**Background**

A consumer toy brand sells construction sets in a pin-and-beam system and has them made under contract. It wants a radio-controlled robot on tracks for children of eight and over: tall, with one lit red eye, two antennas, poseable arms and fingers, and a toy blaster in one hand. The child builds it at home and later reuses the pieces for other models.

**Goals**

- It drives forward and back and turns on the spot, by handset or phone at 2.4 GHz, at 0.25 m/s or more on a level floor.
- It runs on a 7.4 V rechargeable supply for 40 minutes of driving, and charges through USB-C within 4 hours.
- Arms and hands keep the pose they are given, with 15 g in each hand.
- It doesn't fall over on a 20 degree slope, whichever way it faces and however its arms are set, nor when it stops dead at full speed.
- It can be picked up by its head.

**Constraints**

- 50,000 kits a year.
- In its display pose, with the arms down, at most 205 mm wide, 300 mm long and 320 mm high. At most 850 g built.
- The system's faces are fixed: holes 8.0 mm apart and 4.9 mm across, with recesses of 6.2 by 0.75 mm; cross axles 4.7 mm across with 1.86 mm arms; studs 4.9 mm across.
- Kit pieces join and part by hand, without tools.
- Indoor use on dry floors. EN 71 and EN IEC 62115 apply: the battery is reached only with a tool, and its door's screws stay on the door.
- The battery can be changed with the robot built.
- The motors stop when the signal is lost, and survive a blocked track.

**Design reasoning**

**What the brief asks of the structure**

I allow 750 g, so 7.4 N on the floor. The tracks touch it over 84 mm and run 144 mm apart. With a friction of 0.3, turning on the spot takes 0.3 × 7.4 × 0.084 / 4 = 0.047 N m, or 0.32 N at each track. Rolling drag at a tenth of the weight adds 0.37 N. At the sprocket's 19.4 mm radius that is 0.013 N m a side. I rate each drive at 0.035 N m. A jerk by the head is taken as three times the weight, 22 N.

**One closed drive unit, and a hull that the child builds**

Loose motors and gears in the kit would leave gear meshes and live leads to a child. So motors, gears, board and battery go into one factory-closed box, 55.8 × 103.8 × 47.8 mm. It fits between two pairs of frames whose inner faces are 56.2 mm apart. It has system holes in its sides, floor and roof, and a cross socket on each side for a drive axle. The child builds the rest from kit pieces.

**Fitting two motors in 56 mm**

Two 130-size motors end to end across the box need 2 × (25 + 9.5) = 69 mm; there is 52.8 mm inside. Set across and one behind the other, they would need two different gear trains. They lie lengthwise, side by side, and a crown gear turns each drive through 90 degrees.

The ratio is 3.6 × 3.6 × 4 = 51.8. Two stages would need 7.2 each, so a 72-tooth wheel of 18 mm radius at module 0.5, and the gear tray is 13.5 mm deep below the axis. Hence three stages.

A motor of 10,000 rpm gives 193 rpm at the sprocket. Ten links of 12 mm a turn make 0.39 m/s unloaded. Stall torque is 0.0036 × 51.8 × 0.72 = 0.13 N m. At 0.035 N m the speed falls by a quarter, to about 0.29 m/s. At stall the last pinion carries 0.134 / 0.010 = 13 N on a 3 mm face: about 36 MPa with a form factor of 0.25. Acetal yields at about 65 MPa, so it bears that for the 0.5 s before the controller cuts the motor; repeated stalls are to be tested.

**A track that a child can close**

A one-piece rubber belt grips better, but its length suits one layout of wheels. Snap-together links change length in 12 mm steps and suit other models. Each track has 31 acetal links, 38.4 mm wide, on two ten-tooth sprockets behind and two six-tooth ones in front. Two ribs on every link run beside the teeth with 0.3 mm of play a side, and keep the track on in a turn.

There is no tensioner. The front bracket's legs put both axles 36.8 mm from its corner, off the 8 mm grid, so that the loop lies snug. The hinges' play, 31 × 0.1 = 3 mm, is the only slack.

**Keeping a tall robot upright**

I estimate the centre of mass 54 mm behind the grille and 97 mm up. The tracks leave the floor about 66 mm behind the grille, so on them alone the robot rears at atan(12/97) = 7 degrees. For 20 degrees, ballast in the nose, 80 mm ahead of that edge, would weigh at least 750 × (97 × tan 20° - 12) / 80 = 220 g, which breaks the mass limit.

Instead, an L-beam hangs under each side of the rear. Its foot is 120 mm behind the grille and 3 mm off the floor, and lands after 3 degrees. The robot then goes over at a body tilt of atan(66/94) = 35 degrees, or 31 with both arms swung back. A dead stop in reverse can lift the centre of mass by 0.39² / 19.6 = 8 mm; going over takes about 13 mm in the worst pose. Battery and motors lie at the front of the unit for the same reason.

**Joints that hold by friction**

The arm reaches 155 mm. With 15 g in the hand and 27 g of its own, the shoulder must hold 0.023 + 0.021 = 0.044 N m. A friction pin that slides at about 10 N holds only 10 × 0.0024 = 0.024 N m. So each shoulder disc turns on a 17.5 × 1.5 mm O-ring on a fixed ring, estimated at 0.14 N m.

Elbows, wrists and digits share one ball socket, used twelve times. Its jaws reach 1.7 mm past the centre of a 10.1 mm ball. They open by 0.5 mm each as it snaps in, and stay sprung by 0.2 mm. Their seat lies 0.5 mm deeper than the cup, so only their tips bear, and they wedge the ball into the cup. The elbow needs about 0.025 N m; I estimate 0.05 about its weakest axis.

**Lifting by the head**

Pins pull out along their axes at about 10 N, so upright pins alone can't carry 22 N. A ten-step cross axle runs through the spine's foot, its front brackets and both side frames. Each end takes 11 N on a 24 mm lever, 264 N mm, which gives about 35 MPa in the acetal, against about 65 at yield.

**Materials and moulds**

At this volume every rigid kit piece is injection moulded. Beams, panels and the unit's case are ABS. Pins, axles, track links and gears are acetal, which springs and slides well; the ball sockets are ABS, to be tested for the 0.5 mm by which their jaws open. The jaws' strain must be worked out first; if it is too high for ABS, they become acetal. See-through pieces are polycarbonate. Beams part on their middle plane, with 0.6 degrees of draft on the outside, and pockets between the holes leave a 1.4 mm web. Holes grip over 2.9 mm on each side of the split. Links run to 3.1 million a year, so their mould has 32 cavities: about 97,000 shots.

**Power and leads**

The two-cell 800 mAh pack stands upright in its own bay, with 2.2 mm for swelling, behind a wall from the motors. Its three-wire lead runs through a duct in the lid to a socket that is plugged from outside the base, so changing it doesn't open the gear case. The board limits each motor to 1 A. The slide switch, rated 0.3 A, works a transistor. The eye's lead climbs the back of the spine and crosses no moving joint. The blue hose on the left arm is trim.

**Order of building, and service**

The factory screws the board into the base, lays motors and gears into the tray from above, closes the cover, plugs in the motors and drives four screws from below. Battery and lid follow. The child pins the hull round the unit, then adds rails, wheels, deck, spine, pod and head. The arms are built aside and pushed on; the tracks are closed last. The lid is reached from below on the finished robot; gears and board only after the unit is unpinned.

**Check against the brief**

The model below still lacks three changes that I ask for under fit to the system: the front brackets' end holes on the grid, deeper recesses in the track links and a smaller, recessed pin hole in the thin links. It can't be released without them, as the brief fixes those faces.

- Speed: 0.29 m/s calculated at rated torque; to be tested.
- Turning on the spot: takes 0.013 of the 0.035 N m rated a side; to be tested.
- Control at 2.4 GHz: the radio module and handset aren't in the model yet; they must be chosen, and tried with a phone too.
- Driving time: about 0.35 A a motor and 0.15 A for the electronics give 56 minutes; to be tested.
- Charging: 0.8 / 0.3 = 2.7 hours plus the final taper; to be tested.
- Poses with 15 g: margins of about 3 at the shoulder and 2 at the elbow without the blaster, on estimated friction; to be tested. The left arm must be worked out with the blaster's weight added.
- Slope: about 28 degrees facing uphill in the worst pose, by estimate; to be tested, as is the dead stop. In the display pose it is about atan(71/97) = 36 degrees facing downhill and atan(90/97) = 43 sideways; other poses are to be worked out for these.
- Lifting by the head: 35 MPa calculated; to be tested.
- Size: met in the display pose, at 184 × about 270 × 284 mm of the 205 × 300 × 320 allowed; 315 mm high with the antennas upright.
- Mass: 750 g estimated; to be weighed.
- Fit to the system: missed at the front brackets, the track links and the thin links. Recesses are 6.2 mm. At 6.0 mm they would still take this kit's 5.8 mm collars and keep 0.1 mm more wall, but miss the system's size by 0.2 mm; older pins are to be tried. The wall beside a beam's recess is (7.4 - 6.2) / 2 = 0.6 mm, and 3.6 - 3.1 = 0.5 mm toward the pockets; on a track link it thins to 0.25 mm beside the clips' room. Its moulding and strength are to be tested; if it fails, the clips' room must end farther from the recess. The red button's stud is 4.9 mm; at 4.8 mm other pieces would sit loosely on it. A track link's recesses are 0.4 mm deep, not 0.75; they must be deepened, which leaves 2 - 0.75 = 1.25 mm of the link under them. The pin hole in the middle of a three-hole thin link is 5.0 mm, not 4.9, so a pin's 4.96 mm lands don't grip in it; it must shrink to 4.9 mm. It also lacks its recesses; 0.75 mm on each face leaves 3.8 - 1.5 = 2.3 mm between them. The front brackets' end holes lie off the 8 mm grid, to suit the track. They must move onto the grid, with the number of links and the slack worked out afresh; the track may then need a tensioner.
- Joining by hand: about 10 N for pins and 12 N for axles, estimated; ball joints take more; to be tested with children.
- Battery door: met as drawn, with two captive screws that need a screwdriver. Washers of 2.1 mm bore keep their 2.5 mm threads in the door; that hold is to be tested. The pack changes with the robot built.
- Lost signal: left to the controller's program; to be tested.
- Blocked track: the controller cuts the motor after 0.5 s; to be tested.
- EN 71 and EN IEC 62115: to be tested.

Weak spots still open: with both arms back the robot rests on its skids at the slightest slope or hard start; if it steers badly on them, they need rollers. Acetal links grip smooth floors poorly; if they slip in the driving tests, they need rubber pads, which the model lacks. The hose pulls out of the deck if the left arm swings far; it must be longer, or the buyer must be asked whether it may pull out.

design.py (build123d, millimetres) builds the pieces and their assembly, and ends with product, the parts list, where each made piece names the folder of its shop programs. Part 1 of 3:

FILE: design.py
"""Tracked building-block robot: a pin-and-beam kit built round a two-motor drive unit.

The robot faces -y and its left is +x. Kit pieces are placed in grid steps (i, j, k) of one hole pitch.
"""

import math
from collections import defaultdict
from contextlib import contextmanager
from functools import cache
from itertools import accumulate
from types import SimpleNamespace

from build123d import *


# The pin-and-beam system's faces. Pins and axles grip only where a slit tube or an oval ring can spring.
PITCH = 8
BEAM_W = 7.4
BEAM_H = 7.8
HALF = BEAM_H / 2
RING_D = 7.6  # the boss round a hole of a block or connector
WEB = 7.2  # the bar between those bosses
THIN_H = 3.8
HOLE_D = 4.9
RECESS_D = 6.2  # takes a pin's collar or lip
RECESS = 0.75
LAND = 2.9  # parallel length of a hole on each side of the mould's split
PIN_D, PIN_GRIP_D = 4.84, 4.96  # free in its hole; and over the friction lands, which lie on its springy halves
PIN_GRIP_L = 2.2
PIN_BORE = 3.1
COLLAR_D = 5.8
COLLAR = 0.8
LIP_D, LIP_RAMP = 5.3, 0.3  # a bead with a ramp of 30 degrees or less on each side: a pin goes in and comes out with about 10 N
PIN_SLOT_W, PIN_SLOT_L = 1.2, 6.6
AXLE_D, AXLE_ARM = 4.7, 1.86  # runs with 0.2 of play in a pin hole
AXLE_GRIP, AXLE_PLAY = 0.04, 0.06  # a cross hole grips the tips of one pair of arms and springs oval, its other faces are free: it slides with about 12 N
STUD_D, STUD_H = 4.9, 1.7
STUD_GRIP = 0.1  # a stud's tube grips on two sides, and springs oval
POCKET_W, POCKET_WEB, POCKET_R = 4.9, 1.4, 3.6  # the waisted pockets between holes leave a web, and a tube of this radius round each hole
POCKET_DRAFT = 2
NECK_T = 1.8  # the crossed webs between the rings of a small block
JOINER_WAIST = 3.2  # half the length between a joiner's flutes
BALL_D, SEAT_D, NECK_D = 10.1, 10, 3.8  # the jaws spring apart, and their friction holds the pose
DRAFT = 0.6  # degrees, on all deep walls
SLOPE = math.tan(math.radians(DRAFT))
SKIN = 1.5  # wall of panels and shields

# Blocks, hole by hole: P for a pin and A for an axle along z, p and a along y
BLOCKS = {
    "axle_block": "AA", "pin_block_2": "Pp", "pin_block_3": "PpP", "breech_block": "Aapp", "cross_beam_7": "PpppppP",
    "mixed_beam_5": "PpPpP", "mixed_beam_7": "PPpPpPP", "mixed_beam_9": "PPpPpPpPp", "mixed_beam_11": "PPpPpPpPpPP", "mixed_beam_15": "PpPpPpPpPpPpPpP",
}

# Ball sockets and what snaps into them
SOCKET_W = 15.6
JAW = 1.7  # how far the jaws reach past the ball's centre
JAW_SET = 0.5  # the jaws' seat lies so much deeper than the cup: only their tips bear, and they wedge the ball into the cup
SOCKET_L = 11.9
FLANK = 1.4  # depth of the pocket in each side
CUP_W = 6  # the part of the seat that wraps over and under the ball
STEM = 2 * PITCH  # from a ball's centre to the first hole
STEM_WINDOW = (3.4, 3, 1.4)  # in each side of the stem; the axle shows through it
FINGER_HOLE = 11.5
FINGER_TIP = FINGER_HOLE + PITCH + BEAM_W / 2

# Shoulder
DISC_D, DISC_BORE = 24, 20.2
BRAKE_T, BRAKE_WALL, BRAKE_PLAY = 5.2, 2.4, 0.3  # the rigid ring in the disc
O_RING_BORE, O_RING_CORD, O_RING_GROOVE = 17.5, 1.5, 2

# Panels
PANEL_RUN, PANEL_DROP = 2 * PITCH, PITCH  # from a curved panel's upper row of holes to its lower one
PANEL_FLAT, PANEL_R = 2, 20.15
PANEL_CORNER = [(13.2, -3.9), (16, -3.6), (13.2, -1.2)]  # the pocket in each end, over the lower hole
PANEL_NOTCH = (39.6, 3, 3.4)  # about the face's upper edge, between the end bosses
BAR_POCKET = 21
LIP_ROOM = 2.9  # radius left free behind a hole that is cored from one side
WING_TOP = [(-HALF, HALF), (5, HALF), (12, 1.5), (20.5, -3.5)]
WING_PLAN = [(-HALF, -HALF), (20.5, -HALF), (20.5, 11.5), (16, 21), (11, 26), (2, 34), (-HALF, 34)]
WING_TUBE = (17, 8.5)
SHIELD_FACE = 5.6  # over the middle of its boss
SIDE_SHIELD_TOP = [(-BEAM_W / 2, SHIELD_FACE), (4.5, SHIELD_FACE), (15, 9), (35.5, 8)]
SIDE_SHIELD_PLAN = [(3, 4), (8, -6), (15, -11), (35.5, -4), (35.5, 15), (26, 18), (15, 18.5), (4.5, 19.5), (3, 11)]
SHOULDER_SHIELD_TOP = [(-7.5, 1), (-4, SHIELD_FACE), (4, SHIELD_FACE), (20, 9)]
SHOULDER_SHIELD_PLAN = [(-4, 3), (-4, -9), (-7.5, -15.5), (-7.5, -17), (-4, -15), (9, -13), (11.5, -7), (14.5, -8), (20, -3.5), (20, -2), (17, 3)]
REAR_GUARD_TOP = [(-9.5, SHIELD_FACE), (1, SHIELD_FACE), (11, -0.5)]
REAR_GUARD_PLAN = [(-9.5, -22), (-2, -24), (5, -16), (11, -4), (11, 4), (-9.5, 4)]
BLADE_R, BLADE_CROWN, BLADE_FLARE, FIN_FLARE = 45, 6.6, 4, -2.5
BLADE_PLAN = [(-4, 11.5), (24, 10.5), (27, 8.5), (27, 5), (20, -2.5), (12, -4.5), (-4, -4.5)]
VANE_PLAN = [(-4, 6.5), (9, 6.5), (13, 3), (13, -3), (9, -6.5), (-4, -6.5)]
COWL_TOP = [(-5.5, 5.7), (6, 3), (12, -4.5)]
COWL_PLAN = [(-5.5, 8), (-5.5, -3.9), (0, -3.9), (0, -7.5), (12, -7.5), (12, 3), (7, 7), (0, 9)]

# Eye
EYE_D = 32
EYE_RING_H = 11.8
EYE_PIN = 1.5 * PITCH
EYE_STUDS = [(x * PITCH, y * PITCH / 2) for x in (-1, 1) for y in (-1, 1)]
LED_D = 5
PLUG_WAY = (6.2, 4.6)  # through an eye ring

# Tracks
LINK_PITCH = 12
LINK_W, LINK_L = 38.4, 11.2
TREAD = 3.5  # from the hinge line to the ground
LINK_T = 2
BARREL_D, BARREL_W = 4, 9.6
PIVOT_D = 2.4
CLIP_D, CLIP_W, CLIP_MOUTH = 5, 2.5, 1.8
LINK_PLAY, PIVOT_PLAY = 0.3, 0.2
TEETH, GUIDE_TEETH = 10, 6
SPROCKET_R, GUIDE_R = (LINK_PITCH / 2 / math.sin(math.pi / teeth) for teeth in (TEETH, GUIDE_TEETH))
SPROCKET_D, SPROCKET_RIM_D, SPROCKET_T = 40.6, 29, 4
KNOB_D = 25
GUIDE_T, GUIDE_TOP = 1.4, 1.9  # two ribs that run on each side of the sprockets' teeth
TOOTH_WAY, TOOTH_ROOM = SPROCKET_T + 0.4, 2.3  # between the ribs, and below the hinge line
GUIDE_REACH = 4.6  # steps from the guide bracket's corner to each axle: the 31 links then lie snug, with only their hinges' play as slack
RUNS = (7, 5, 6, 4)  # links between two sprockets: along the floor, up the rear, over the top and down the front

# Drive unit, about its output axis; its heavy parts lie forward, over the tracks' feet
UNIT_W = 55.8
UNIT_FRONT, BASE_FRONT, UNIT_REAR = -83.9, -51.9, 19.9
UNIT_TOP, UNIT_BOTTOM = 19.9, -27.9
TRAY_Z = -13.5  # where the base meets the gear tray; tray and cover meet on the axis
WALL = 1.5
RIB_T = 2.8
INNER_RIB, OUTER_RIB = 5.9, 21.1
MODULE = 0.5
PINION_TEETH, WHEEL_TEETH, OUTPUT_TEETH = 10, 36, 40
SHIFT = 0.3  # plus on the pinions, minus on the wheels
PINION_TIP, WHEEL_TIP = 0.9, 1  # addendum, in modules
BACKLASH = 0.1
FACE = 3
SECOND_WHEEL, OUTPUT_WHEEL = 13.8, 17.4  # their inner faces, from the unit's middle
CROWN_R = MODULE * WHEEL_TEETH / 2
CROWN_T, CROWN_TOOTH = 1.4, 1
CROWN_GAP = (1.27, 0.62)  # between two teeth, at their tips and at their roots
CROWN_BACK = SECOND_WHEEL - 1
THRUST_BOSS = 0.3  # on the second wheel's inner face
SECOND_SHAFT = MODULE * (PINION_TEETH + OUTPUT_TEETH) / 2
FIRST_SHAFT = SECOND_SHAFT + MODULE * (PINION_TEETH + WHEEL_TEETH) / 2
RATIO = (WHEEL_TEETH / PINION_TEETH) ** 2 * OUTPUT_TEETH / PINION_TEETH
SHAFT_D, SHAFT_L = 2, 16  # steel pins, clamped between tray and cover; the gears run greased on them
GEAR_BORE, GEAR_HUB_D = SHAFT_D + 0.1, 3.8
GEAR_FLOAT = 0.15  # end play; the crown's tooth force holds its hub against the outer rib, which sets its mesh
HUB_END = OUTER_RIB + 0.15
SHAFT_X = (INNER_RIB + OUTER_RIB + RIB_T - SHAFT_L) / 2
JOURNAL_D = 4
RUN = 0.2  # play of the unit's bearings
MOTOR_D, MOTOR_FLATS, MOTOR_L = 20, 15, 25  # size 130
MOTOR_BOSS_D, MOTOR_CAP_D = 6, 10
MOTOR_SHAFT, PINION_L = 9.5, 7.4  # the 130 size's shaft, from the motor's face; the pinion is pressed flush with its end
MOTOR_X = CROWN_BACK - CROWN_T - MODULE * (PINION_TEETH / 2 + 1.2 + SHIFT)
MOTOR_FACE = FIRST_SHAFT + CROWN_R + 3.5  # ahead of the output axis
SHAFT_ROOM = 1  # from the end of the motor's shaft to the inner rib
MOTOR_RPM, MOTOR_STALL = 10000, 0.0036  # N m
GEAR_EFFICIENCY = 0.72
POST_INSET, POST_D = 4.4, 7
POSTS = [(x * (UNIT_W / 2 - POST_INSET), y) for x in (-1, 1) for y in (BASE_FRONT + POST_INSET, UNIT_REAR - POST_INSET)]
SCREW_SEAT = TRAY_Z - 2.5
BASE_SIDE_HOLES, COVER_SIDE_HOLES = (-4, -2, 0), (-5, -4, 0)  # grid steps from the output axis
BASE_HOLES, COVER_HOLES = [(-3, -5), (3, -5)], [(0, -4), (0, 0), (-3, 1), (3, 1)]
COVER_SOCKETS = [(-3, -3), (3, -3)]
BOARD_W, BOARD_T = 33, 1.2
BOARD_FRONT, BOARD_REAR = -36.5, 28
BOARD_AT = (0, UNIT_REAR - WALL - 0.4 - BOARD_REAR, UNIT_BOTTOM + 6.8)
BOARD_HOLES = [(-13.5, 15), (13.5, -4)]
SOCKETS, SOCKET_MOUTH = {"left motor": -17.2, "right motor": -10.2}, -12  # along the board, and across it; they face -x
LEAD_WAY, LEAD_WAY_Y = (9, 13), -22  # in the tray's floor, for the motors' plugs and leads
USB_X, EYE_X, SWITCH_X = -10, 1, 11  # along its rear edge
BATTERY_MOUTH, EYE_MOUTH = BOARD_FRONT - 6.4, BOARD_REAR + 1.5  # these two sockets overhang the board, and are plugged from outside
BATTERY_SOCKET, EYE_SOCKET = (9.9, 11.5, 6.1), (5.9, 7.6, 4.8)
PLUG_OUT = 2
WINDOW_Z = BOARD_AT[2] + BOARD_T + 1.7
SWITCH, SWITCH_KNOB, SWITCH_TRAVEL = (9, 3.6, 3.5), (1.5, 2, 1.5), 2
SWITCH_FACE = BOARD_REAR - 1.2
SLIDER_W, SLIDER_NECK, SLIDER_H, SLIDER_FLANGE, SLIDER_GRIP = 10, 5, 6, 1.2, 4.5  # the grip stands so far out of the rear wall
SLIDER_Z = TRAY_Z - RUN - SLIDER_H / 2
BATTERY = (50, 14, 29)
BAY_L, BULKHEAD = 16.2, 1.4  # the pack has room to swell by 15%, and a wall parts it from the motors
BAY_REAR = UNIT_FRONT + WALL + BAY_L
BATTERY_Y = BAY_REAR - BAY_L / 2
VENT_W, VENT_PITCH = 1.5, 3.2
ROOF_VENTS, ROOF_VENT_L = [(side * (7 + n * VENT_PITCH), -MOTOR_FACE - MOTOR_L + 9.5) for side in (-1, 1) for n in range(4)], 16
SIDE_VENTS, SIDE_VENT_H = [-MOTOR_FACE - MOTOR_L + n * VENT_PITCH for n in range(3)], 6
FOAM = (40, 12, 4)  # squeezed to 2.9 between battery and roof
LID_T = 2
LID_SCREWS = [(x * 21, -59) for x in (-1, 1)]
LID_SCREW_D, LID_SCREW_L, LID_THREAD, LID_WAIST = 2.5, 10, 3.8, 1.8
LID_TOWER, LID_SEAT = 6, 1.6
LID_WASHER = (2.1, 4.4, 0.3)  # bore, outside and thickness: it springs over a screw's thread, and then keeps the screw in its tower
INSERT_D, INSERT_L = 3.5, 4
TONGUES, TONGUE_W, TONGUE_T = (-16, 16), 8, 1.2
LOOP_H, LID_SLIDE = 3, 2  # the tray's loops for the tongues, and how far the lid slides to enter them
PILOT_DEPTH = 5.8  # for the small screws
TERMINAL = (-MOTOR_FLATS / 2 - 1.5, 2, 2 - MOTOR_L)  # on the motor; the other lies across from it
WIRE_D, BATTERY_WIRE_D, HOSE_D, HOSE_BORE = 1, 1.4, 4.8, 3
SPIGOT_L = 6
SPINE_LEAD_Y = 79
HOSE_WAY = [(46, 46, 159), (44, 44, 149), (38, 38, 141), (26, 27, 133), (14, 15, 126), (9, 9, 120.5)]

# Layout, in grid steps
GRID_Z = 6.7  # height of row k = 0
TRACK_I = 9
DRIVE, IDLER, BRACKET = (13, 8), (8, 2), (3, 1)  # (j, k)
NOSE, KNEE = (BRACKET[0] - GUIDE_REACH, BRACKET[1]), (BRACKET[0], BRACKET[1] + GUIDE_REACH)
SKID = (15, 3)  # the corner of each rear skid
TAIL = (20, 12)
SHOULDER = (6, 29)
EYE = (0, 4.5, 28.5)  # the middle of its back
ANTENNA = (1.5, 4, 32)
ANTENNA_BEND = 30
UPPER_ARM, FOREARM = 6, 5
WRIST = {"left": 2.5, "right": 3.5}
KNUCKLES = (-1.5, 0, 1.5)
DIGITS = ("little finger", "middle finger", "index finger", "thumb")

# The pose; yaw to the left, pitch down and roll, from pointing straight ahead
SHOULDER_SWING = {"left": 0, "right": -3}
FOREARM_POSE = {"left": (5, 29, 0), "right": (-48, 40, -14)}
HAND_POSE = {"left": (-7, -3, 0), "right": (-33, 20, -34)}
FINGER_CURL = 50
ANTENNA_LIFT = 4
THUMB_POSE = {"left": (0, 0, 0), "right": (0, 8, 90)}

# What the hand-set joints allow from the pose, until a neck meets its socket or a limb its neighbour; shoulders and other twists turn all round
ANTENNA_RANGE = [-4, 182]
ROLLED = [f"right {digit}" for digit in DIGITS]  # these turn about their knuckle's axle, the others about their ball's neck
CURL, ALL_ROUND = [-100, 0], [-180, 180]
BALL_RANGE = {
    "left elbow": {"tilt": [-43, 45], "lean": [-149, 48]},
    "left wrist": {"tilt": [-117, 64], "lean": [-60, 36]},
    "left little finger": {"tilt": [-109, 31], "lean": CURL},
    "left middle finger": {"tilt": [-38, 37], "lean": CURL},
    "left index finger": {"tilt": [-35, 34], "lean": CURL},
    "left thumb": {"tilt": [-109, 109], "lean": [-50, 50]},
    "right elbow": {"tilt": [-88, 38], "lean": [-148, 61]},
    "right wrist": {"tilt": [-44, 87], "lean": [-38, 59]},
    "right little finger": {"tilt": ALL_ROUND, "lean": [-98, 35], "turn": CURL},
    "right middle finger": {"tilt": ALL_ROUND, "lean": [-41, 41], "turn": CURL},
    "right index finger": {"tilt": ALL_ROUND, "lean": [-35, 98], "turn": CURL},
    "right thumb": {"tilt": ALL_ROUND, "lean": [-82, 82], "turn": [-101, 117]},
}
MAKES_ROOM = {  # what is first moved out of a joint's way
    "left shoulder": {"left elbow.turn": 90},
    "left elbow": {"left shoulder": -90, "left wrist.turn": 180},
    "left wrist": {"left shoulder": -45, "left elbow.lean": -45},
    "left little finger": {"left index finger.tilt": 32, "left middle finger.tilt": 24},
    "left middle finger": {"left little finger.tilt": -40, "left index finger.tilt": 32},
    "left index finger": {"left little finger.tilt": -60, "left middle finger.tilt": -30},
    "right elbow": {"left elbow.turn": 90, "right shoulder": -75},
    "right little finger": {"right index finger.lean": 60, "right middle finger.lean": 30},
    "right middle finger": {"right little finger.lean": -40, "right index finger.lean": 40},
    "right index finger": {"right little finger.lean": -60, "right middle finger.lean": -30},
}

COLOURS = {"black": "#1b1c1f", "dark": "#56585b", "grey": "#8c8f92", "light": "#c6c8ca", "blue": "#9dbdd8", "navy": "#1f4fa0", "red": "#d0261c", "orange": "#ee6a1c", "tan": "#c9a861"}

X, Y, Z = Vector(1, 0, 0), Vector(0, 1, 0), Vector(0, 0, 1)
CUT = Mode.SUBTRACT
ON_BASE = (Align.CENTER, Align.CENTER, Align.MIN)


# ---------------------------------------------------------------- features that many pieces share

def facing(spot, way):
    """A place whose z axis points that way."""
    return Location(Plane(spot, z_dir=way, x_dir=X if abs(way.Z) > 0.9 else Z.cross(way)))


def turned(*profile, mode=Mode.ADD):
    """Revolves an outline of (radius, height) about z."""
    with BuildSketch(Plane.XZ) as section:
        Polygon(*profile, align=None)
    revolve(section.sketch, Axis.Z, mode=mode)


def both_sides(*half):
    """An outline of (radius, height) with its mirror image below z = 0."""
    return [*half, *[(r, -z) for r, z in reversed(half) if z]]


def barrel(d, half):
    """A round boss on the z axis, drafted from its middle."""
    turned(*both_sides((d / 2, 0), (d / 2 - SLOPE * half, half), (0, half)))


def boss(d, half):
    with BuildPart() as part:
        barrel(d, half)
    return part.part


def cross(d, arm):
    with BuildSketch() as section:
        Rectangle(d + 1, arm)
        Rectangle(arm, d + 1)
        Circle(d / 2, mode=Mode.INTERSECT)
    return section.sketch


@cache
def pin_hole(one_sided=False):
    """What is cut for a pin. A hole that is cored from +z alone is drafted, and ends open at its land."""
    floor = HALF - RECESS
    mouth = [(RECESS_D / 2 - 0.05, floor), (RECESS_D / 2 + 0.03, HALF + 0.1), (0, HALF + 0.1)]
    with BuildPart() as hole:
        if one_sided:
            turned((0, -LAND - 0.1), (HOLE_D / 2, -LAND - 0.1), (HOLE_D / 2, -0.1), (HOLE_D / 2 + 0.04, LAND), *mouth)
        else:
            turned(*both_sides((HOLE_D / 2, LAND), *mouth))
    return hole.part


@cache
def axle_hole(depth, through=True):
    """What is cut for an axle, from z = 0 out to that depth: a land that grips along x, then a flared lead-in."""
    with BuildSketch() as plan:
        for d, turn in ((AXLE_D - AXLE_GRIP, 0), (AXLE_D + 2 * AXLE_PLAY, 90)):
            with BuildSketch():
                Circle(d / 2)
                Rectangle(PITCH, AXLE_ARM + AXLE_PLAY, rotation=turn, mode=Mode.INTERSECT)
    section = plan.sketch
    with BuildPart() as hole:
        extrude(section, min(depth, LAND), both=through)
        if depth > LAND:
            mouth = extrude(Pos(0, 0, LAND) * section, depth - LAND, taper=-4 if depth < 5 else -DRAFT)
            if through:
                mirror(mouth, Plane.XY)
    return hole.part


def cut(tool, *places):
    with Locations(*places):
        add(tool, mode=CUT)


def axle_socket(mouth, way, depth=PITCH):
    """A blind cross hole that opens that way."""
    cut(axle_hole(depth + 0.1, False), facing(Vector(mouth) - Vector(way) * depth, way))


@cache
def waist(holes="PP", apart=PITCH):
    """What is cut between two holes on x, from both faces down to the web; a hole in small letters lies across."""
    depth = HALF - POCKET_WEB / 2 + 0.1
    left, right = (apart / 2 - (1 if hole.isupper() else POCKET_R - 0.1) for hole in holes)
    with BuildPart() as room:
        with BuildSketch(Plane.XY.offset(POCKET_WEB / 2)):
            with Locations(((right - left) / 2, 0)):
                Rectangle(left + right, POCKET_W)
        extrude(amount=depth, taper=-POCKET_DRAFT)
        for hole, x in zip(holes, (-apart / 2, apart / 2)):
            if hole.isupper():
                with Locations((x, 0, POCKET_WEB / 2)):
                    Cone(POCKET_R + depth * math.tan(math.radians(POCKET_DRAFT)), POCKET_R, depth, align=ON_BASE, mode=CUT)
        mirror(about=Plane.XY)
    return room.part


def pockets(*places):
    cut(waist(), *places)


def slot(length, width):
    """A round-ended bar from the origin along x."""
    with BuildSketch() as outline:
        with Locations((length / 2, 0)):
            SlotCenterToCenter(length, width)
    return outline.sketch


def outline(*corners, radius=0):
    with BuildSketch() as sketch:
        Polygon(*corners, align=None)
        if radius:
            fillet(sketch.vertices(), radius)
    return sketch.sketch


def slab(plan, half):
    """An outline extruded both ways from z = 0, with draft from there."""
    with BuildPart() as part:
        extrude(plan, half, dir=Z)
        draft(part.faces().sort_by(Axis.Z)[1:-1], Plane.XY, DRAFT)
        mirror(about=Plane.XY)
    return part.part


def band(top, wall=SKIN):
    """The section of a shell whose outer face runs through these points."""
    return outline(*top, *[(x, z - wall) for x, z in reversed(top)])


# ---------------------------------------------------------------- beams, frames and blocks

def beam(long, short=1, axle_end=False, reach=0):
    """A beam of so many holes along x; with short > 1 it has a second leg along y. With reach, each leg's last hole lies so many steps out."""
    legs = [[*range(holes - 1), reach or holes - 1] for holes in (long, short)]
    holes = [(n * PITCH, 0) for n in legs[0]] + [(0, n * PITCH) for n in legs[1][1:]]
    with BuildPart() as part:
        with BuildSketch() as plan:
            add(slot(legs[0][-1] * PITCH, BEAM_W))
            if short > 1:
                add(slot(legs[1][-1] * PITCH, BEAM_W), rotation=90)
                fillet(plan.vertices().sort_by_distance((BEAM_W / 2, BEAM_W / 2))[0], 0.4)
        extrude(amount=HALF, both=True, taper=DRAFT)
        if axle_end:
            cut(axle_hole(HALF + 0.1), holes.pop(long - 1))
        cut(pin_hole(), *holes)
        for leg, turn in zip(legs, (0, 90)):
            for a, b in zip(leg, leg[1:]):
                cut(waist("PP", (b - a) * PITCH), Rot(0, 0, turn) * Pos((a + b) / 2 * PITCH, 0))
    return part.part


def make_beam_2():
    return beam(2)


def make_beam_3():
    return beam(3)


def make_beam_5():
    return beam(5)


def make_beam_7():
    return beam(7)


def make_beam_9():
    return beam(9)


def make_beam_11():
    return beam(11)


def make_angle_beam_2x4():
    return beam(4, 2, axle_end=True)


def make_angle_beam_3x5():
    return beam(5, 3)


def make_angle_beam_4x7():
    return beam(7, 4)


def make_angle_beam_5x5():
    return beam(5, 5)


def make_guide_bracket():
    """Carries a track's two front axles; each leg is 4.8 longer than the grid gives, which takes up the track's slack"""
    return beam(5, 5, reach=GUIDE_REACH)


def make_lever_3():
    """A beam with a cross hole at its far end."""
    return beam(3, axle_end=True)


def thin_link(holes):
    with BuildPart() as link:
        extrude(slot((holes - 1) * PITCH, BEAM_W), THIN_H / 2, both=True)
        cut(axle_hole(THIN_H / 2 + 0.1), (0, 0), ((holes - 1) * PITCH, 0))
        for n in range(1, holes - 1):
            with Locations((n * PITCH, 0)):
                Cylinder(HOLE_D / 2 + 0.05, PITCH, mode=CUT)
        pockets(*[Pos((n + 0.5) * PITCH, 0) for n in range(holes - 1)])
    return link.part


def make_thin_link_2():
    return thin_link(2)


def make_thin_link_3():
    return thin_link(3)


def make_frame():
    """Five by seven holes, lying along x; the long sides have two holes each in the frame's plane."""
    x, y = 3 * PITCH, 2 * PITCH
    edge_holes = [(i * PITCH, j * y) for i in (-1, 1) for j in (-1, 1)]
    with BuildPart() as frame:
        with BuildSketch():
            RectangleRounded(2 * x + BEAM_W, 2 * y + BEAM_W, BEAM_W / 2)
        extrude(amount=HALF, both=True, taper=DRAFT)
        with BuildSketch():
            Rectangle(2 * x - BEAM_W, 2 * y - BEAM_W)
            with GridLocations(2 * PITCH, 0, 2, 1):
                Rectangle(RECESS_D, 2 * (y - LAND))  # room for the pins' lips
        extrude(amount=HALF, both=True, taper=-DRAFT, mode=CUT)
        cut(pin_hole(), *[(i * x, j * PITCH) for i in (-1, 1) for j in range(-2, 3)], *[(i * PITCH, j * y) for i in (-2, 0, 2) for j in (-1, 1)])
        cut(pin_hole(True), *[facing((u, v, 0), Y * (v / y)) for u, v in edge_holes])
        pockets(*[Pos(i * x, (j + 0.5) * PITCH) * Rot(0, 0, 90) for i in (-1, 1) for j in range(-2, 2)])
        pockets(*[Pos(i * 2.5 * PITCH, j * y) for i in (-1, 1) for j in (-1, 1)])
        for holes, steps in (("Pp", (-1.5, 0.5)), ("pP", (-0.5, 1.5))):
            cut(waist(holes), *[(i * PITCH, j * y) for i in steps for j in (-1, 1)])
    return frame.part


def block(holes, necked=False):
    """A hole in a ring at each step along x; between the rings a cored bar, or a neck of two crossed webs."""
    ring = boss(RING_D, HALF)
    with BuildPart() as part:
        for width, height in ((NECK_T, WEB), (WEB - 1.2, NECK_T)) if necked else ((WEB, WEB),):
            with BuildSketch():
                Rectangle((len(holes) - 1) * PITCH, width, align=(Align.MIN, Align.CENTER))
            extrude(amount=height / 2, both=True, taper=DRAFT)
        places = [facing((n * PITCH, 0, 0), Z if hole.isupper() else Y) for n, hole in enumerate(holes)]
        for place, hole in zip(places, holes):
            with Locations(place):
                if hole.isupper():
                    add(ring)
                else:
                    Cylinder(RING_D / 2, BEAM_H)
        for place, hole in zip(places, holes):
            cut(pin_hole() if hole in "Pp" else axle_hole(HALF + 0.1), place)
        for n in range(0 if necked else len(holes) - 1):
            pair, middle = holes[n:n + 2].replace("A", "P").replace("a", "p"), Pos((n + 0.5) * PITCH, 0)
            if pair == "pp":
                pockets(middle * Rot(90, 0, 0))
            else:
                cut(waist(pair), middle)
    return part.part


def make_pin_block_2():
    return block(BLOCKS["pin_block_2"], necked=True)


def make_pin_block_3():
    return block(BLOCKS["pin_block_3"], necked=True)


def make_breech_block():
    return block(BLOCKS["breech_block"])


def make_axle_block():
    return block(BLOCKS["axle_block"])


def make_cross_beam_7():
    return block(BLOCKS["cross_beam_7"])


def make_mixed_beam_5():
    return block(BLOCKS["mixed_beam_5"])


def make_mixed_beam_7():
    return block(BLOCKS["mixed_beam_7"])


def make_mixed_beam_9():
    return block(BLOCKS["mixed_beam_9"])


def make_mixed_beam_11():
    return block(BLOCKS["mixed_beam_11"])


def make_mixed_beam_15():
    return block(BLOCKS["mixed_beam_15"])


def make_brow_block():
    """Three pin holes along z, and over the middle one a fork for an axle along x."""
    cheek = PITCH - 2
    with BuildPart() as fork:
        with BuildSketch(Plane.YZ):
            with Locations((PITCH, 0)):
                Circle(BEAM_W / 2)
            with Locations((PITCH / 2 + 1.5, 0)):
                Rectangle(PITCH / 2 + 1, 5.6)
        extrude(amount=PITCH, both=True)
        add([slab(Pos(side * cheek, PITCH) * outline((-THIN_H / 2, -PITCH), (THIN_H / 2, -PITCH), (THIN_H / 2, PITCH), (-THIN_H / 2, PITCH)), HALF) for side in (-1, 1)], mode=Mode.INTERSECT)
    with BuildPart() as brow:
        add([Pos(-PITCH, 0) * block("PPP"), fork.part])
        for side in (-1, 1):
            axle_socket((side * (cheek + THIN_H / 2), PITCH, 0), X * side, THIN_H + 0.02)
    return brow.part


def triangle(hole):
    """Two thin feet on an axle along y, under that hole along z."""
    foot = PITCH - 0.1
    with BuildPart() as part:
        add(slab(outline((0, foot), (2.4, foot), (PITCH + 2.4, 2.6), (PITCH + 2.4, -2.6), (2.4, -foot), (0, -foot), (0, THIN_H - foot), (4.2, THIN_H - foot), (4.2, foot - THIN_H), (0, foot - THIN_H)), WEB / 2))
        with Locations((PITCH, 0)):
            add(boss(RING_D, HALF))
        for side in (-1, 1):
            with Locations(facing((0, side * (foot - THIN_H / 2), 0), Y)):
                Cylinder(BEAM_W / 2, THIN_H - 0.2)
            axle_socket((0, side * foot, 0), Y * side, THIN_H + 0.02)
            with Locations((6.3, side * (foot - 1), 0)):
                Box(2.6, 5.4, 3.6, mode=CUT)  # windows in the flanks
        cut(hole, (PITCH, 0))
    return part.part


def make_triangle():
    return triangle(pin_hole())


def make_keyed_triangle():
    """A hand's triangle. Behind a pin hole's round mouth, a cross hole keys it to the wrist"""
    with BuildPart() as hole:
        add(pin_hole())
        split(bisect_by=Plane.XY.offset(LAND))
        add(axle_hole(HALF + 0.1))
    return triangle(hole.part)


def make_corner_block():
    """Two pin holes along z under a sloping roof, which is notched for a thin link; a cross hole along y."""
    top, end = BEAM_H - 0.2, PITCH + BEAM_W / 2
    half = [(end - 2, -BEAM_W / 2), (end, -1.7), (end, 1.6), (5.4, top), (HALF, top), (HALF, HALF)]
    with BuildPart() as corner:
        add(slab(outline(*half, *[(-x, y) for x, y in reversed(half)]), HALF))
        cut(pin_hole(), (-PITCH, 0), (PITCH, 0))
        cut(axle_hole(HALF + 0.1), facing((0, 0, 0), Y))
        with Locations((0, 6, 0)), GridLocations(14.8, 0, 2, 1):
            Box(3.4, 3.6, 4.4, mode=CUT)  # windows in the roof
    return corner.part


def make_horn():
    """A ribbed sleeve two steps long."""
    ribs, length = 4, 2 * PITCH - 0.2
    with BuildPart() as horn:
        rims = [(r, (n + t) * length / ribs) for n in range(ribs) for r, t in ((3.1, 0), (BEAM_W / 2, 0.25), (BEAM_W / 2, 0.75))]
        turned((0, 0), *rims, (3.1, length), (0, length))
        axle_socket((0, 0, 0), -Z, 1.125 * PITCH)
        with Locations((0, 0, length)):
            Cone(1.5, 1.7, 2 * LAND + 4.6, mode=CUT)
    return horn.part


def make_rack():
    """Seven steps long: a pin hole at each end, two cross holes along y, module 1 teeth on top."""
    teeth, tooth, depth = 8, math.pi, 2.2
    with BuildPart() as rack:
        extrude(Pos(-3 * PITCH, 0) * slot(6 * PITCH, BEAM_W), HALF, both=True, taper=DRAFT)
        with BuildSketch(Plane.XZ):
            with Locations((0, HALF - depth / 2 + 0.05)), GridLocations(tooth, 0, teeth, 1):
                Trapezoid(2.3, depth + 0.1, 72, rotation=180)
        extrude(amount=PITCH, both=True, mode=CUT)
        with BuildSketch(Plane.XY.offset(-HALF)):
            Rectangle(teeth * tooth - 1, BEAM_W - 3)
        extrude(amount=4.2, taper=1, mode=CUT)
        cut(pin_hole(), (-3 * PITCH, 0), (3 * PITCH, 0))
        cut(axle_hole(HALF), facing((-2 * PITCH, 0, 0), Y), facing((2 * PITCH, 0, 0), Y))
        with Locations((0, 0, HALF), (0, 0, -HALF)), GridLocations(38.4, 0, 2, 1):
            Box(1.6, 4.6, 2 * RECESS, mode=CUT)
    return rack.part


# ---------------------------------------------------------------- pins, axles and connectors

def pin_end(length, side):
    """The outline of a pin's last step: its friction land, and a bead that cams in and out of the hole."""
    foot, tip = length - PITCH / 2 + LAND + 0.1, length - 0.15
    return [(r, side * z) for r, z in (
        (PIN_D / 2, foot - PIN_GRIP_L - 0.4), (PIN_GRIP_D / 2, foot - PIN_GRIP_L), (PIN_GRIP_D / 2, foot), (LIP_D / 2, foot + LIP_RAMP),
        (LIP_D / 2, foot + LIP_RAMP + 0.08), (PIN_D / 2 - 0.04, tip), (PIN_BORE / 2 + SLOPE * length, tip))]


def pin_middle(side):
    """The friction land in the middle of a long pin's first step."""
    half = PIN_GRIP_L / 2
    return [(r, side * (PITCH / 2 + z)) for r, z in ((PIN_D / 2, -half - 0.4), (PIN_GRIP_D / 2, -half), (PIN_GRIP_D / 2, half), (PIN_D / 2, half + 0.4))]


def pin_slots(*tips):
    """Splits each tip, and a long pin's middle step; beads and lands run out toward the slots, so that the halves can close."""
    with BuildSketch() as outside:
        Rectangle(PITCH, PITCH)
        SlotOverall(LIP_D + 0.1, PIN_D + 0.02, mode=CUT)
    for tip in tips:
        side = math.copysign(1, tip)
        with BuildSketch(Plane.XZ) as slots:
            with Locations((0, tip)):
                SlotOverall(2 * PIN_SLOT_L, PIN_SLOT_W, rotation=90)
            if abs(tip) > PITCH:
                with Locations((0, side * (PITCH + COLLAR + 0.4) / 2)):
                    SlotOverall(PITCH - COLLAR, PIN_SLOT_W, rotation=90)
        extrude(slots.sketch, PITCH, both=True, mode=CUT)
        extrude(Pos(0, 0, side * 2 * COLLAR) * outside.sketch, abs(tip), dir=Z * side, mode=CUT)


def friction_pin(steps):
    """A hollow pin with its collar at z = 0: one step below it, and so many above."""
    with BuildPart() as pin:
        above = [(COLLAR_D / 2, COLLAR), (PIN_D / 2, COLLAR), *(pin_middle(1) if steps > 1 else ()), *pin_end(steps * PITCH, 1)]
        turned(*above, (PIN_BORE / 2, 0), *pin_end(PITCH, -1)[::-1], (PIN_D / 2, -COLLAR), (COLLAR_D / 2, -COLLAR))
        pin_slots(steps * PITCH, -PITCH)
    return pin.part


def make_pin():
    return friction_pin(1)


def make_long_pin():
    return friction_pin(2)


def axle_stub(start, end):
    """A length of cross axle along z whose end is chamfered."""
    way = 1 if end > start else -1
    with BuildPart() as stub:
        extrude(Pos(0, 0, start) * cross(AXLE_D, AXLE_ARM), abs(end - start), dir=(0, 0, way))
        turned((AXLE_D / 2 - 0.6, end + way * 0.1), (AXLE_D, end + way * 0.1), (AXLE_D, end - way * 2.85), mode=CUT)
    return stub.part


def axle_pin(steps):
    """A friction pin below z = 0 and so many steps of axle above."""
    with BuildPart() as pin:
        turned((0, 0), (0, -1.2), (PIN_BORE / 2, -1.2), *pin_end(PITCH, -1)[::-1], (PIN_D / 2, -COLLAR), (COLLAR_D / 2, -COLLAR), (COLLAR_D / 2, 0))
        pin_slots(-PITCH)
        add(axle_stub(0, steps * PITCH - 0.2))
    return pin.part


def make_axle_pin():
    return axle_pin(1)


def make_long_axle_pin():
    return axle_pin(2)


def make_stop_pin():
    """A pin of two steps that goes in from outside, with a bush for a head."""
    top = PITCH - 0.1
    with BuildPart() as pin:
        head = [(BEAM_W / 2, 0.1), (BEAM_W / 2, 1.5), (3.3, 1.8), (3.3, top - 1.7), (BEAM_W / 2, top - 1.4), (BEAM_W / 2, top)]
        turned((0, -1.2), (PIN_BORE / 2, -1.2), *pin_end(2 * PITCH, -1)[::-1], *pin_middle(-1)[::-1], (PIN_D / 2, 0.1), *head, (0, top))
        pin_slots(-2 * PITCH)
        axle_socket((0, 0, top), Z, top - 0.8)
    return pin.part


def axle(steps):
    half = steps * PITCH / 2 - 0.2
    with BuildPart() as part:
        add([axle_stub(0, half), axle_stub(0, -half)])
    return part.part


def make_axle_2():
    return axle(2)


def make_axle_3():
    return axle(3)


def make_axle_4():
    return axle(4)


def make_axle_5():
    return axle(5)


def make_axle_6():
    return axle(6)


def make_axle_7():
    return axle(7)


def make_axle_8():
    return axle(8)


def make_axle_10():
    return axle(10)


def stop_axle(steps):
    """An axle with a head that sinks into a hole's recess."""
    with BuildPart() as part:
        Cylinder(COLLAR_D / 2, COLLAR, align=ON_BASE)
        add(axle_stub(COLLAR, steps * PITCH - 0.2))
    return part.part


def make_short_stop_axle():
    return stop_axle(3)


def make_hose_spigot():
    """An axle stub below z = 0, and above it a collar and a barbed nipple"""
    r = HOSE_BORE / 2
    with BuildPart() as spigot:
        turned((0, 0), (HOSE_D / 2, 0), (HOSE_D / 2, 1), (r + 0.1, 1), (r + 0.1, SPIGOT_L - 2), (r + 0.4, SPIGOT_L - 2), (r - 0.2, SPIGOT_L), (0, SPIGOT_L))
        add(axle_stub(0, FLANK + 0.2 - SOCKET_W / 2))
    return spigot.part


def make_bush():
    with BuildPart() as bush:
        barrel(BEAM_W, HALF)
        cut(axle_hole(HALF + 0.1), (0, 0))
    return bush.part


def make_half_bush():
    with BuildPart() as bush:
        Cylinder(BEAM_W / 2, THIN_H)
        cut(axle_hole(THIN_H / 2 + 0.1), (0, 0))
    return bush.part


def make_joiner():
    """A fluted sleeve two steps long, with two grooves round its middle."""
    half, r = PITCH - 0.1, BEAM_W / 2
    with BuildPart() as joiner:
        barrel(BEAM_W, half)
        for side in (-1, 1):
            turned(*[(radius, side * z) for radius, z in ((r + 0.1, 0.6), (r - 0.35, 1.3), (r - 0.35, 1.9), (r + 0.1, 2.6))], mode=CUT)
            with BuildSketch(Plane.XY.offset(side * JOINER_WAIST)):
                with PolarLocations(BEAM_W / 2 + 0.5, 4, 45):
                    Circle(1.3)
            extrude(amount=half, dir=(0, 0, side), taper=-DRAFT, mode=CUT)
        cut(axle_hole(half + 0.1), (0, 0))
    return joiner.part


def connector(hole):
    """A ring on the z axis with a sleeve for an axle along x."""
    end = 1.5 * PITCH - 0.1
    with BuildPart() as part:
        barrel(RING_D, HALF)
        with Locations(facing((0, 0, 0), X)):
            Cylinder(WEB / 2, end, align=ON_BASE)
        axle_socket((end, 0, 0), X, PITCH - 0.1)
        cut(hole, (0, 0))
        with Locations((PITCH, 0, WEB / 2), (PITCH, 0, -WEB / 2)), GridLocations(2.2, 0, 3, 1):
            Box(1.4, 1.2, 0.6, mode=CUT)  # a row of dents along the sleeve
    return part.part


def make_pin_connector():
    return connector(pin_hole())


def make_axle_connector():
    return connector(axle_hole(HALF + 0.1))


def make_angle_connector():
    """A connector with a second, slanted arm, which ends in a step of axle in place of a socket"""
    with BuildPart() as part:
        add(make_pin_connector())
        with Locations(facing((0, 0, 0), X.rotate(Axis.Z, 180 - ANTENNA_BEND))):
            Cylinder(WEB / 2, 1.5 * PITCH - 0.1, align=ON_BASE)
            add(axle_stub(PITCH, 2.5 * PITCH - 0.4))
        cut(pin_hole(), (0, 0))
        with Locations(Rot(0, 0, 180 - ANTENNA_BEND)), Locations((7.5, 0, LAND), (7.5, 0, -LAND)):
            Box(6, 2.6, 4.4, mode=CUT)
    return part.part


def hub(hole, *sides):
    """A ring on the y axis with a step of axle along z on each of these sides."""
    with BuildPart() as part:
        with Locations(facing((0, 0, 0), Y)):
            add(boss(RING_D, HALF))
        for side in sides:
            with Locations((0, 0, side * 3.2)):
                Cylinder(AXLE_D / 2 + 0.3, 1.4)
            add(axle_stub(side * 3, side * (1.5 * PITCH - 0.2)))
        cut(hole, facing((0, 0, 0), Y))
    return part.part


def make_axle_hub():
    return hub(axle_hole(HALF + 0.1), -1)


def make_twin_hub():
    return hub(pin_hole(), -1, 1)


def make_muzzle():
    """A tube along x: a cross hole along z, a bore in front of it and a deep socket behind."""
    front, back = PITCH, -2.5 * PITCH + 0.1
    with BuildPart() as muzzle:
        with Locations(facing((back, 0, 0), X)):
            Cylinder(WEB / 2, front - back, align=ON_BASE)
        add(boss(RING_D - 1, HALF))
        cut(axle_hole(HALF + 0.1), (0, 0))
        axle_socket((back, 0, 0), -X, 2 * PITCH)
        with Locations(facing((front, 0, 0), -X)):
            Cone(HOLE_D / 2 + 0.1, HOLE_D / 2, 4.5, align=ON_BASE, mode=CUT)
    return muzzle.part


def make_ribbed_barrel():
    """A ring with a cross hole along z and a finned tube along x."""
    end, fins = 1.5 * PITCH - 0.2, 4
    with BuildPart() as tube:
        rims = [(r, 4 + n * 2 + dz) for n in range(fins) for r, dz in ((3, 0), (HALF - 0.05, 0.35), (HALF - 0.05, 1.25), (3, 1.6))]
        turned((0, 0), (3, 0), *rims, (1.7, end), (1.6, 3.4), (0, 3.4))
    with BuildPart() as part:
        barrel(RING_D, HALF)
        with Locations(facing((0, 0, 0), X)):
            add(tube.part)
        cut(axle_hole(HALF + 0.1), (0, 0))
    return part.part


# ---------------------------------------------------------------- ball joints

def make_ball_socket():
    """Two jaws that press a ball at the origin into a cup, open to -x and to both faces, on a stem with a cross hole."""
    with BuildPart() as seat:
        turned(*both_sides((BALL_D / 2, 0), (BALL_D / 2 + 0.05, HALF + 0.1), (0, HALF + 0.1)))
    with BuildPart() as socket:
        with BuildSketch(Plane.XZ):
            with Locations(((SOCKET_L - JAW) / 2, 0)):
                SlotOverall(SOCKET_L + JAW, BEAM_H)
        extrude(amount=SOCKET_W / 2, both=True)
        extrude(Pos(STEM - 6, 0) * slot(6, BEAM_W), HALF - 0.02, both=True, taper=DRAFT)
        with BuildPart(mode=CUT):
            add(Pos(JAW_SET, 0) * seat.part)
            Box(2 * SEAT_D, CUP_W, SEAT_D, mode=CUT)
        with BuildPart(mode=CUT):
            Sphere(SEAT_D / 2, rotation=(90, 90, 0))
            Box(2 * SEAT_D, CUP_W, SEAT_D, mode=Mode.INTERSECT)
        for side in (-1, 1):
            with BuildSketch(Plane.XZ.offset(side * SOCKET_W / 2)):
                with Locations(((SOCKET_L - JAW) / 2, 0)):
                    SlotOverall(SOCKET_L + JAW - 2.4, BEAM_H - 2.4)
            extrude(amount=FLANK, both=True, mode=CUT)
        cut(axle_hole(SOCKET_W / 2), facing((SOCKET_L - HALF, 0, 0), Y))
        cut(axle_hole(HALF + 0.1), (STEM, 0))
        with Locations((STEM, 0, 0)), GridLocations(0, BEAM_W, 1, 2):
            Box(*STEM_WINDOW, mode=CUT)
    return socket.part


def ball(neck):
    """A cored ball at the origin, with its neck along x."""
    Sphere(BALL_D / 2)
    with Locations(facing((0, 0, 0), X)):
        Cylinder(NECK_D / 2, neck, align=ON_BASE)
    with Locations(*[facing((-1, 0, 0), way) for way in (Z, -Z)]):
        Cone(1.2, 1.3, BALL_D / 2, align=ON_BASE, mode=CUT)


def make_finger():
    with BuildPart() as finger:
        ball(FINGER_HOLE - 3)
        extrude(Pos(FINGER_HOLE, 0) * slot(PITCH, BEAM_W), HALF, both=True, taper=DRAFT)
        for n in range(3):  # three cross holes that run into each other
            cut(axle_hole(HALF + 0.1), (FINGER_HOLE + n * PITCH / 2, 0))
    return finger.part


def make_ball_arm():
    with BuildPart() as arm:
        ball(6)
        with Locations(facing((5.5, 0, 0), X)):
            Cone(NECK_D / 2 + 0.1, 3, STEM - 7.5, align=ON_BASE)
        add(Pos(STEM, 0) * block("PA", necked=True))
        cut(pin_hole(), (STEM, 0))
        with Locations((10.3, 0, 3), (10.3, 0, -3)):
            Box(3.6, 1.8, 4.6, mode=CUT)
    return arm.part


def make_wrist():
    """A ball on a square sleeve for an axle along x."""
    start, end = 6.9, 2 * PITCH - 0.1
    with BuildPart() as wrist:
        ball(start + 0.5)
        with BuildSketch():
            with Locations(((start + end) / 2, 0)):
                RectangleRounded(end - start, BEAM_W, 0.8)
        extrude(amount=BEAM_W / 2, both=True, taper=DRAFT)
        axle_socket((end, 0, 0), X, PITCH - 0.1)
    return wrist.part


# ---------------------------------------------------------------- panels and shields

def panel_face(inset=0):
    """The section under a curved panel's outer face, or under its inner one."""
    foot, edge = -PANEL_DROP - HALF - inset, PANEL_RUN + HALF - inset
    centre = Vector(PANEL_FLAT, HALF - PANEL_R)
    knee = centre + (Vector(PANEL_RUN, -PANEL_DROP) - centre).normalized() * (PANEL_R - inset)
    with BuildSketch(Plane.YZ) as section:
        with BuildLine():
            RadiusArc((PANEL_FLAT, HALF - inset), knee, PANEL_R - inset)
            RadiusArc(knee, (edge - 0.01, -PANEL_DROP), HALF - inset)
            Polyline((edge - 0.01, -PANEL_DROP), (edge + (0.08 if inset == SKIN else -0.06), foot), (-HALF, foot), (-HALF, HALF - inset), (PANEL_FLAT, HALF - inset))
        make_face()
    return section.sketch


def pocket(length, width, height):
    """A drafted pocket that opens downward, with the middle of its ceiling at the origin."""
    with BuildSketch() as ceiling:
        Rectangle(length, width)
    return extrude(ceiling.sketch, height, dir=-Z, taper=-DRAFT, mode=Mode.PRIVATE)

@cache
def lip_room():
    """An arched slit behind a hole along x, open downward."""
    with BuildPart() as room:
        add(Pos(0, 0, LIP_ROOM + 0.1) * pocket(1.3, 2 * LIP_ROOM - 0.1, PITCH))
        with BuildSketch(Plane.YZ):
            with Locations((0, -PITCH / 2)):
                SlotCenterToCenter(PITCH, 2 * LIP_ROOM + 0.2, rotation=90)
        extrude(amount=2, both=True, mode=Mode.INTERSECT)
    return room.part


def bar_pocket():
    """Cores out the bar on a long panel's upper edge, beyond its holes."""
    return Pos(0, -0.3, 1.8) * pocket(BAR_POCKET, 3.8, PITCH)


def panel_shell(half):
    """A curved shell along x, with a wall at each end and a bar on its upper edge."""
    with BuildPart() as room:
        add(Pos(0, LAND + 1.5 * PITCH, HALF) * pocket(2 * (half - SKIN), 3 * PITCH, 3 * PITCH))
        extrude(panel_face(SKIN), half, both=True, mode=Mode.INTERSECT)
    with BuildPart() as shell:
        extrude(panel_face(), half, both=True)
        with BuildSketch(Plane.YZ):
            Polygon((-PITCH, -HALF), (PANEL_RUN - HALF - 0.1, -HALF), (PANEL_RUN - HALF + 0.1, -2 * PITCH), (-PITCH, -2 * PITCH), align=None)
        extrude(amount=half, both=True, mode=CUT)
        add(room.part, mode=CUT)
        cut(pocket(4 * PITCH + 2 * LIP_ROOM, 1.3, 2), (0, LAND + 0.6, LIP_ROOM))
        with BuildSketch(Plane.YZ.offset(half), Plane.YZ.offset(-half)):  # the ends are rounded about their holes
            with Locations((-HALF, 0)):
                Rectangle(BEAM_H - 1, 2 * PITCH)
            with Locations((PANEL_RUN, -PANEL_DROP - HALF)):
                Rectangle(2 * PITCH, BEAM_H - 1)
            with Locations((0, 0), (PANEL_RUN, -PANEL_DROP)):
                Circle(HALF - 0.1, mode=CUT)
        extrude(amount=HALF + LAND, both=True, mode=CUT)
    return shell.part


def upper_edge_holes():
    cut(pin_hole(True), *[facing((n * PITCH, 0, 0), -Y) for n in range(-2, 3)])


def make_curved_panel():
    """Seven steps long: two holes in each end, five in the upper edge and two through the face."""
    half = 3.5 * PITCH - 0.1
    end, behind = half - HALF, half - HALF - LAND
    lower = Vector(0, PANEL_RUN, -PANEL_DROP)
    with BuildPart() as bosses:
        for side in (-1, 1):
            with Locations(facing(lower + X * side * behind, X * side)):
                Cylinder(RING_D / 2 - 0.05, half - behind, align=ON_BASE)
            add(Pos(lower + X * side * (half + behind + 1) / 2 + Z * 2 * PITCH) * Rot(180, 0, 0) * Pos(0, 0, 2 * PITCH) * pocket(half - behind + 1, BEAM_W, 2 * PITCH))
            add(Pos(side * (half + behind) / 2, LAND, 0) * post(half - behind - 0.4, 2.6, BEAM_H))
            with Locations(lower + X * side * 2 * PITCH - Z * HALF):
                Cone(PITCH / 2, PITCH / 2 + SLOPE * 2 * PITCH, 2 * PITCH, align=ON_BASE)
        extrude(panel_face(0.3), half, both=True, mode=Mode.INTERSECT)
    with BuildPart() as panel:
        add([panel_shell(half), bosses.part])
        upper_edge_holes()
        with Locations((0, -HALF, HALF)):
            Box(*PANEL_NOTCH, mode=CUT)
        for side in (-1, 1):
            for centre in (Vector(), lower):
                cut(pin_hole(True), facing(centre + X * side * end, X * side))
                cut(lip_room(), centre + X * side * (behind - 0.6))
            cut(pin_hole(), lower + X * side * 2 * PITCH)
            with Locations(lower + X * side * 2 * PITCH + Z * HALF):
                Cone(RECESS_D / 2 + 0.04, RECESS_D / 2 + 0.15, PITCH, align=ON_BASE, mode=CUT)
            with BuildSketch(Plane.YZ.offset(side * half)):
                Polygon(*PANEL_CORNER, align=None)
            extrude(amount=2.5, both=True, mode=CUT)
    return panel.part


def make_pod_panel():
    """Eleven steps long, with two windows that each show three holes."""
    half, window, sill = 5.5 * PITCH - 0.1, 3 * PITCH, -PANEL_DROP + HALF
    middles = [side * 3 * PITCH for side in (-1, 1)]
    with BuildPart() as bars:
        for x in middles:
            add(Pos(x, PANEL_RUN + 2, sill - 1.2) * Rot(180, 0, 0) * pocket(window + 2 * SKIN, 2 * PITCH, 1.5 * PITCH))
            add(Pos(x, PANEL_RUN + 0.5, sill - BEAM_H) * Rot(180, 0, 0) * pocket(window, BEAM_W + 1, BEAM_H))
        extrude(panel_face(0.3), half, both=True, mode=Mode.INTERSECT)
    with BuildPart() as panel:
        add([panel_shell(half), bars.part])
        upper_edge_holes()
        cut(bar_pocket(), *[(side * (half - SKIN - BAR_POCKET / 2), 0, 0) for side in (-1, 1)])
        for x in middles:
            add(Pos(x, PANEL_RUN + 3.3, sill) * Rot(180, 0, 0) * pocket(window, 2 * PITCH, 1.5 * PITCH), mode=CUT)
            cut(pin_hole(), *[(x + n * PITCH, PANEL_RUN, -PANEL_DROP) for n in (-1, 0, 1)])
    return panel.part


def make_flat_panel():
    """Nine steps by three, hollow from below: holes in the ends, in the front edge and through the face."""
    x, y = 4 * PITCH, PITCH
    with BuildPart() as panel:
        with BuildSketch():
            RectangleRounded(2 * (x + HALF), 2 * (y + HALF), 1)
        extrude(amount=HALF, both=True, taper=DRAFT)
        cut(pocket(2 * (x - LAND), 2 * y + HALF - SKIN - LAND, PITCH), (0, (LAND + HALF - SKIN) / 2, HALF - SKIN))
        cut(Rot(0, 0, 90) * lip_room(), *[(n * PITCH, LAND + 0.6 - y, 0) for n in range(-3, 4)])
        for side in (-1, 1):
            cut(lip_room(), *[(side * (x - LAND - 0.6), v, 0) for v in (-y, 0, y)])
            with Locations((side * 3 * PITCH, y, 0)):
                add(boss(RING_D, HALF - 0.02))
            cut(pin_hole(), (side * 3 * PITCH, y))
            cut(pin_hole(True), *[facing((side * x, v, 0), X * side) for v in (-y, 0, y)])
            with Locations((side * 3 * PITCH, -y, HALF)):
                Cylinder(RECESS_D / 2, 0.8, mode=CUT)
        for n in (-1.5, -0.5, 0.5, 1.5):  # ribs under the face
            add(Pos(n * PITCH, (LAND + HALF - SKIN) / 2, 1) * post(1, 2 * y + HALF - SKIN - LAND + 0.4, BEAM_H - 2))
        cut(pin_hole(True), *[facing((n * PITCH, -y, 0), -Y) for n in range(-3, 4)])
        with BuildSketch(Plane.XY.offset(HALF)):  # lines in the face
            with Locations((0, 8), (0, 1), (0, -5)):
                Rectangle(4.6 * PITCH, 0.7)
        extrude(amount=-0.15, mode=CUT)
        with Locations((0, y + HALF, HALF)):
            Box(4.8 * PITCH, 2.2, 1, mode=CUT)  # the step in the rear edge
    return panel.part


def plate(top, plan, radius=0):
    """A shell of even wall: its outer face runs through top, seen along y, and its rim is plan."""
    with BuildPart() as part:
        extrude(Plane.XZ * band(top), 8 * PITCH, both=True)
        extrude(outline(*plan, radius=radius), 3 * PITCH, both=True, mode=Mode.INTERSECT)
    return part.part


def under(top, depth):
    """All that lies more than depth below a plate's outer face."""
    face = [(x, z - depth) for x, z in top]
    return extrude(Plane.XZ * outline(*face, (top[-1][0], -4 * PITCH), (top[0][0], -4 * PITCH)), 8 * PITCH, both=True, mode=Mode.PRIVATE)


def post(length, width, height):
    """A drafted block that rises from z = -HALF, with the middle of its foot under the origin."""
    return Pos(0, 0, -HALF) * Rot(180, 0, 0) * pocket(length, width, height)


def mirrored(part, plane=Plane.XZ):
    with BuildPart() as other:
        mirror(part, plane)
    return other.part


@cache
def make_wing_left():
    """A fairing that spreads along x from a bar of four holes, and droops to a skirt and a tube."""
    tip = WING_TOP[-1][0]
    with BuildPart() as wing:
        add(plate(WING_TOP, WING_PLAN))
        add(Pos((LAND - HALF) / 2 + 0.02, 1.5 * PITCH, 0) * post(HALF + LAND - 0.2, 4 * PITCH - 0.6, BEAM_H - 0.5))
        cut(pocket(1.3, 4 * PITCH - 2, PITCH), (LAND + 0.55, 1.5 * PITCH, LIP_ROOM))
        with BuildPart():
            with Locations((*WING_TUBE, -1.5 * PITCH)):
                Cone(3, 3.1, 1.5 * PITCH, align=ON_BASE)
                Cone(1.65, 1.55, 1.5 * PITCH, align=ON_BASE, mode=CUT)
            add(Pos(tip - 0.9, 0, -6.4) * post(SKIN - 0.2, BEAM_W, PITCH))
            add(Pos(tip - 7.5, 0.9 - HALF, -1) * post(14, SKIN - 0.2, PITCH))  # the flank
            add(under(WING_TOP, SKIN / 2), mode=Mode.INTERSECT)
        cut(pin_hole(True), *[facing((0, n * PITCH, 0), -X) for n in range(4)])
    return wing.part


def make_wing_right():
    return mirrored(make_wing_left())


def shield(top, plan, sockets, slots, ribs=()):
    """A plate on a boss with cross sockets."""
    with BuildPart() as part:
        add(plate(top, plan))
        add(Pos(0, (sockets - 1) * PITCH / 2, 0) * post(BEAM_W - 0.2, sockets * PITCH - 0.8, HALF + SHIELD_FACE - 0.4))
        for y, length in ribs:
            with BuildPart():
                add(Pos(length / 2, y, 0) * post(length, 1, 2 * PITCH))
                add(under(top, SKIN / 2), mode=Mode.INTERSECT)
                add(under([(-PITCH, -HALF), (HALF, 1 - HALF), (length + 1, top[-1][1] - SKIN)], 0), mode=CUT)
        for n in range(sockets):
            axle_socket((0, n * PITCH, -HALF), -Z, BEAM_H)
        with BuildSketch():
            for spot, length in slots:
                with Locations(spot):
                    SlotOverall(length, 1.1, rotation=62)
        extrude(amount=2 * PITCH, mode=CUT)
    return part.part


@cache
def make_side_shield_left():
    return shield(SIDE_SHIELD_TOP, SIDE_SHIELD_PLAN, 2, [((19.5, -1), 13), ((22, -2.4), 9), ((24.5, -3.4), 5.5)], ribs=[(0, 14), (7, 32), (10.5, 32)])


def make_side_shield_right():
    return mirrored(make_side_shield_left())


@cache
def make_shoulder_shield_left():
    """Its boss ends in a step of axle along y, which carries the blade above it."""
    with BuildPart() as part:
        add(shield(SHOULDER_SHIELD_TOP, SHOULDER_SHIELD_PLAN, 1, [((0.8 + 3.2 * n, -10.8 + 0.7 * n), 4.6) for n in range(3)]))
        extrude(Plane.YZ * outline((3.6, 0), (5, 0), (5, PITCH), (3.4, PITCH)), PITCH, both=True, mode=CUT)
        with Locations(facing((0, 0, 0), Y)):
            add(axle_stub(3, 1.5 * PITCH - 0.2))
    return part.part


def make_shoulder_shield_right():
    return mirrored(make_shoulder_shield_left())


@cache
def make_rear_guard_left():
    """A sloping plate with three vents, on a boss with a cross hole along x."""
    with BuildPart() as guard:
        add(plate(REAR_GUARD_TOP, REAR_GUARD_PLAN))
        with BuildPart():
            add(Pos(0.7, 0, 0) * post(BEAM_W + 1.4, BEAM_W - 0.2, 2 * PITCH))
            add(under(REAR_GUARD_TOP, SKIN / 2), mode=Mode.INTERSECT)
        axle_socket((-HALF, 0, 0), -X, BEAM_H - 0.05)
        with Locations((4, -10)), GridLocations(0, 3.5, 1, 3):
            Cylinder(0.7, 2 * PITCH, mode=CUT)
    return guard.part


def make_rear_guard_right():
    return mirrored(make_rear_guard_left(), Plane.YZ)


def leaf_place(plan, flare):
    """A leaf's crown runs along x at the middle of its width, and flares out from the root."""
    middle = (max(y for x, y in plan) + min(y for x, y in plan)) / 2
    return Pos(0, middle, BLADE_CROWN) * Rot(0, -flare, 0)
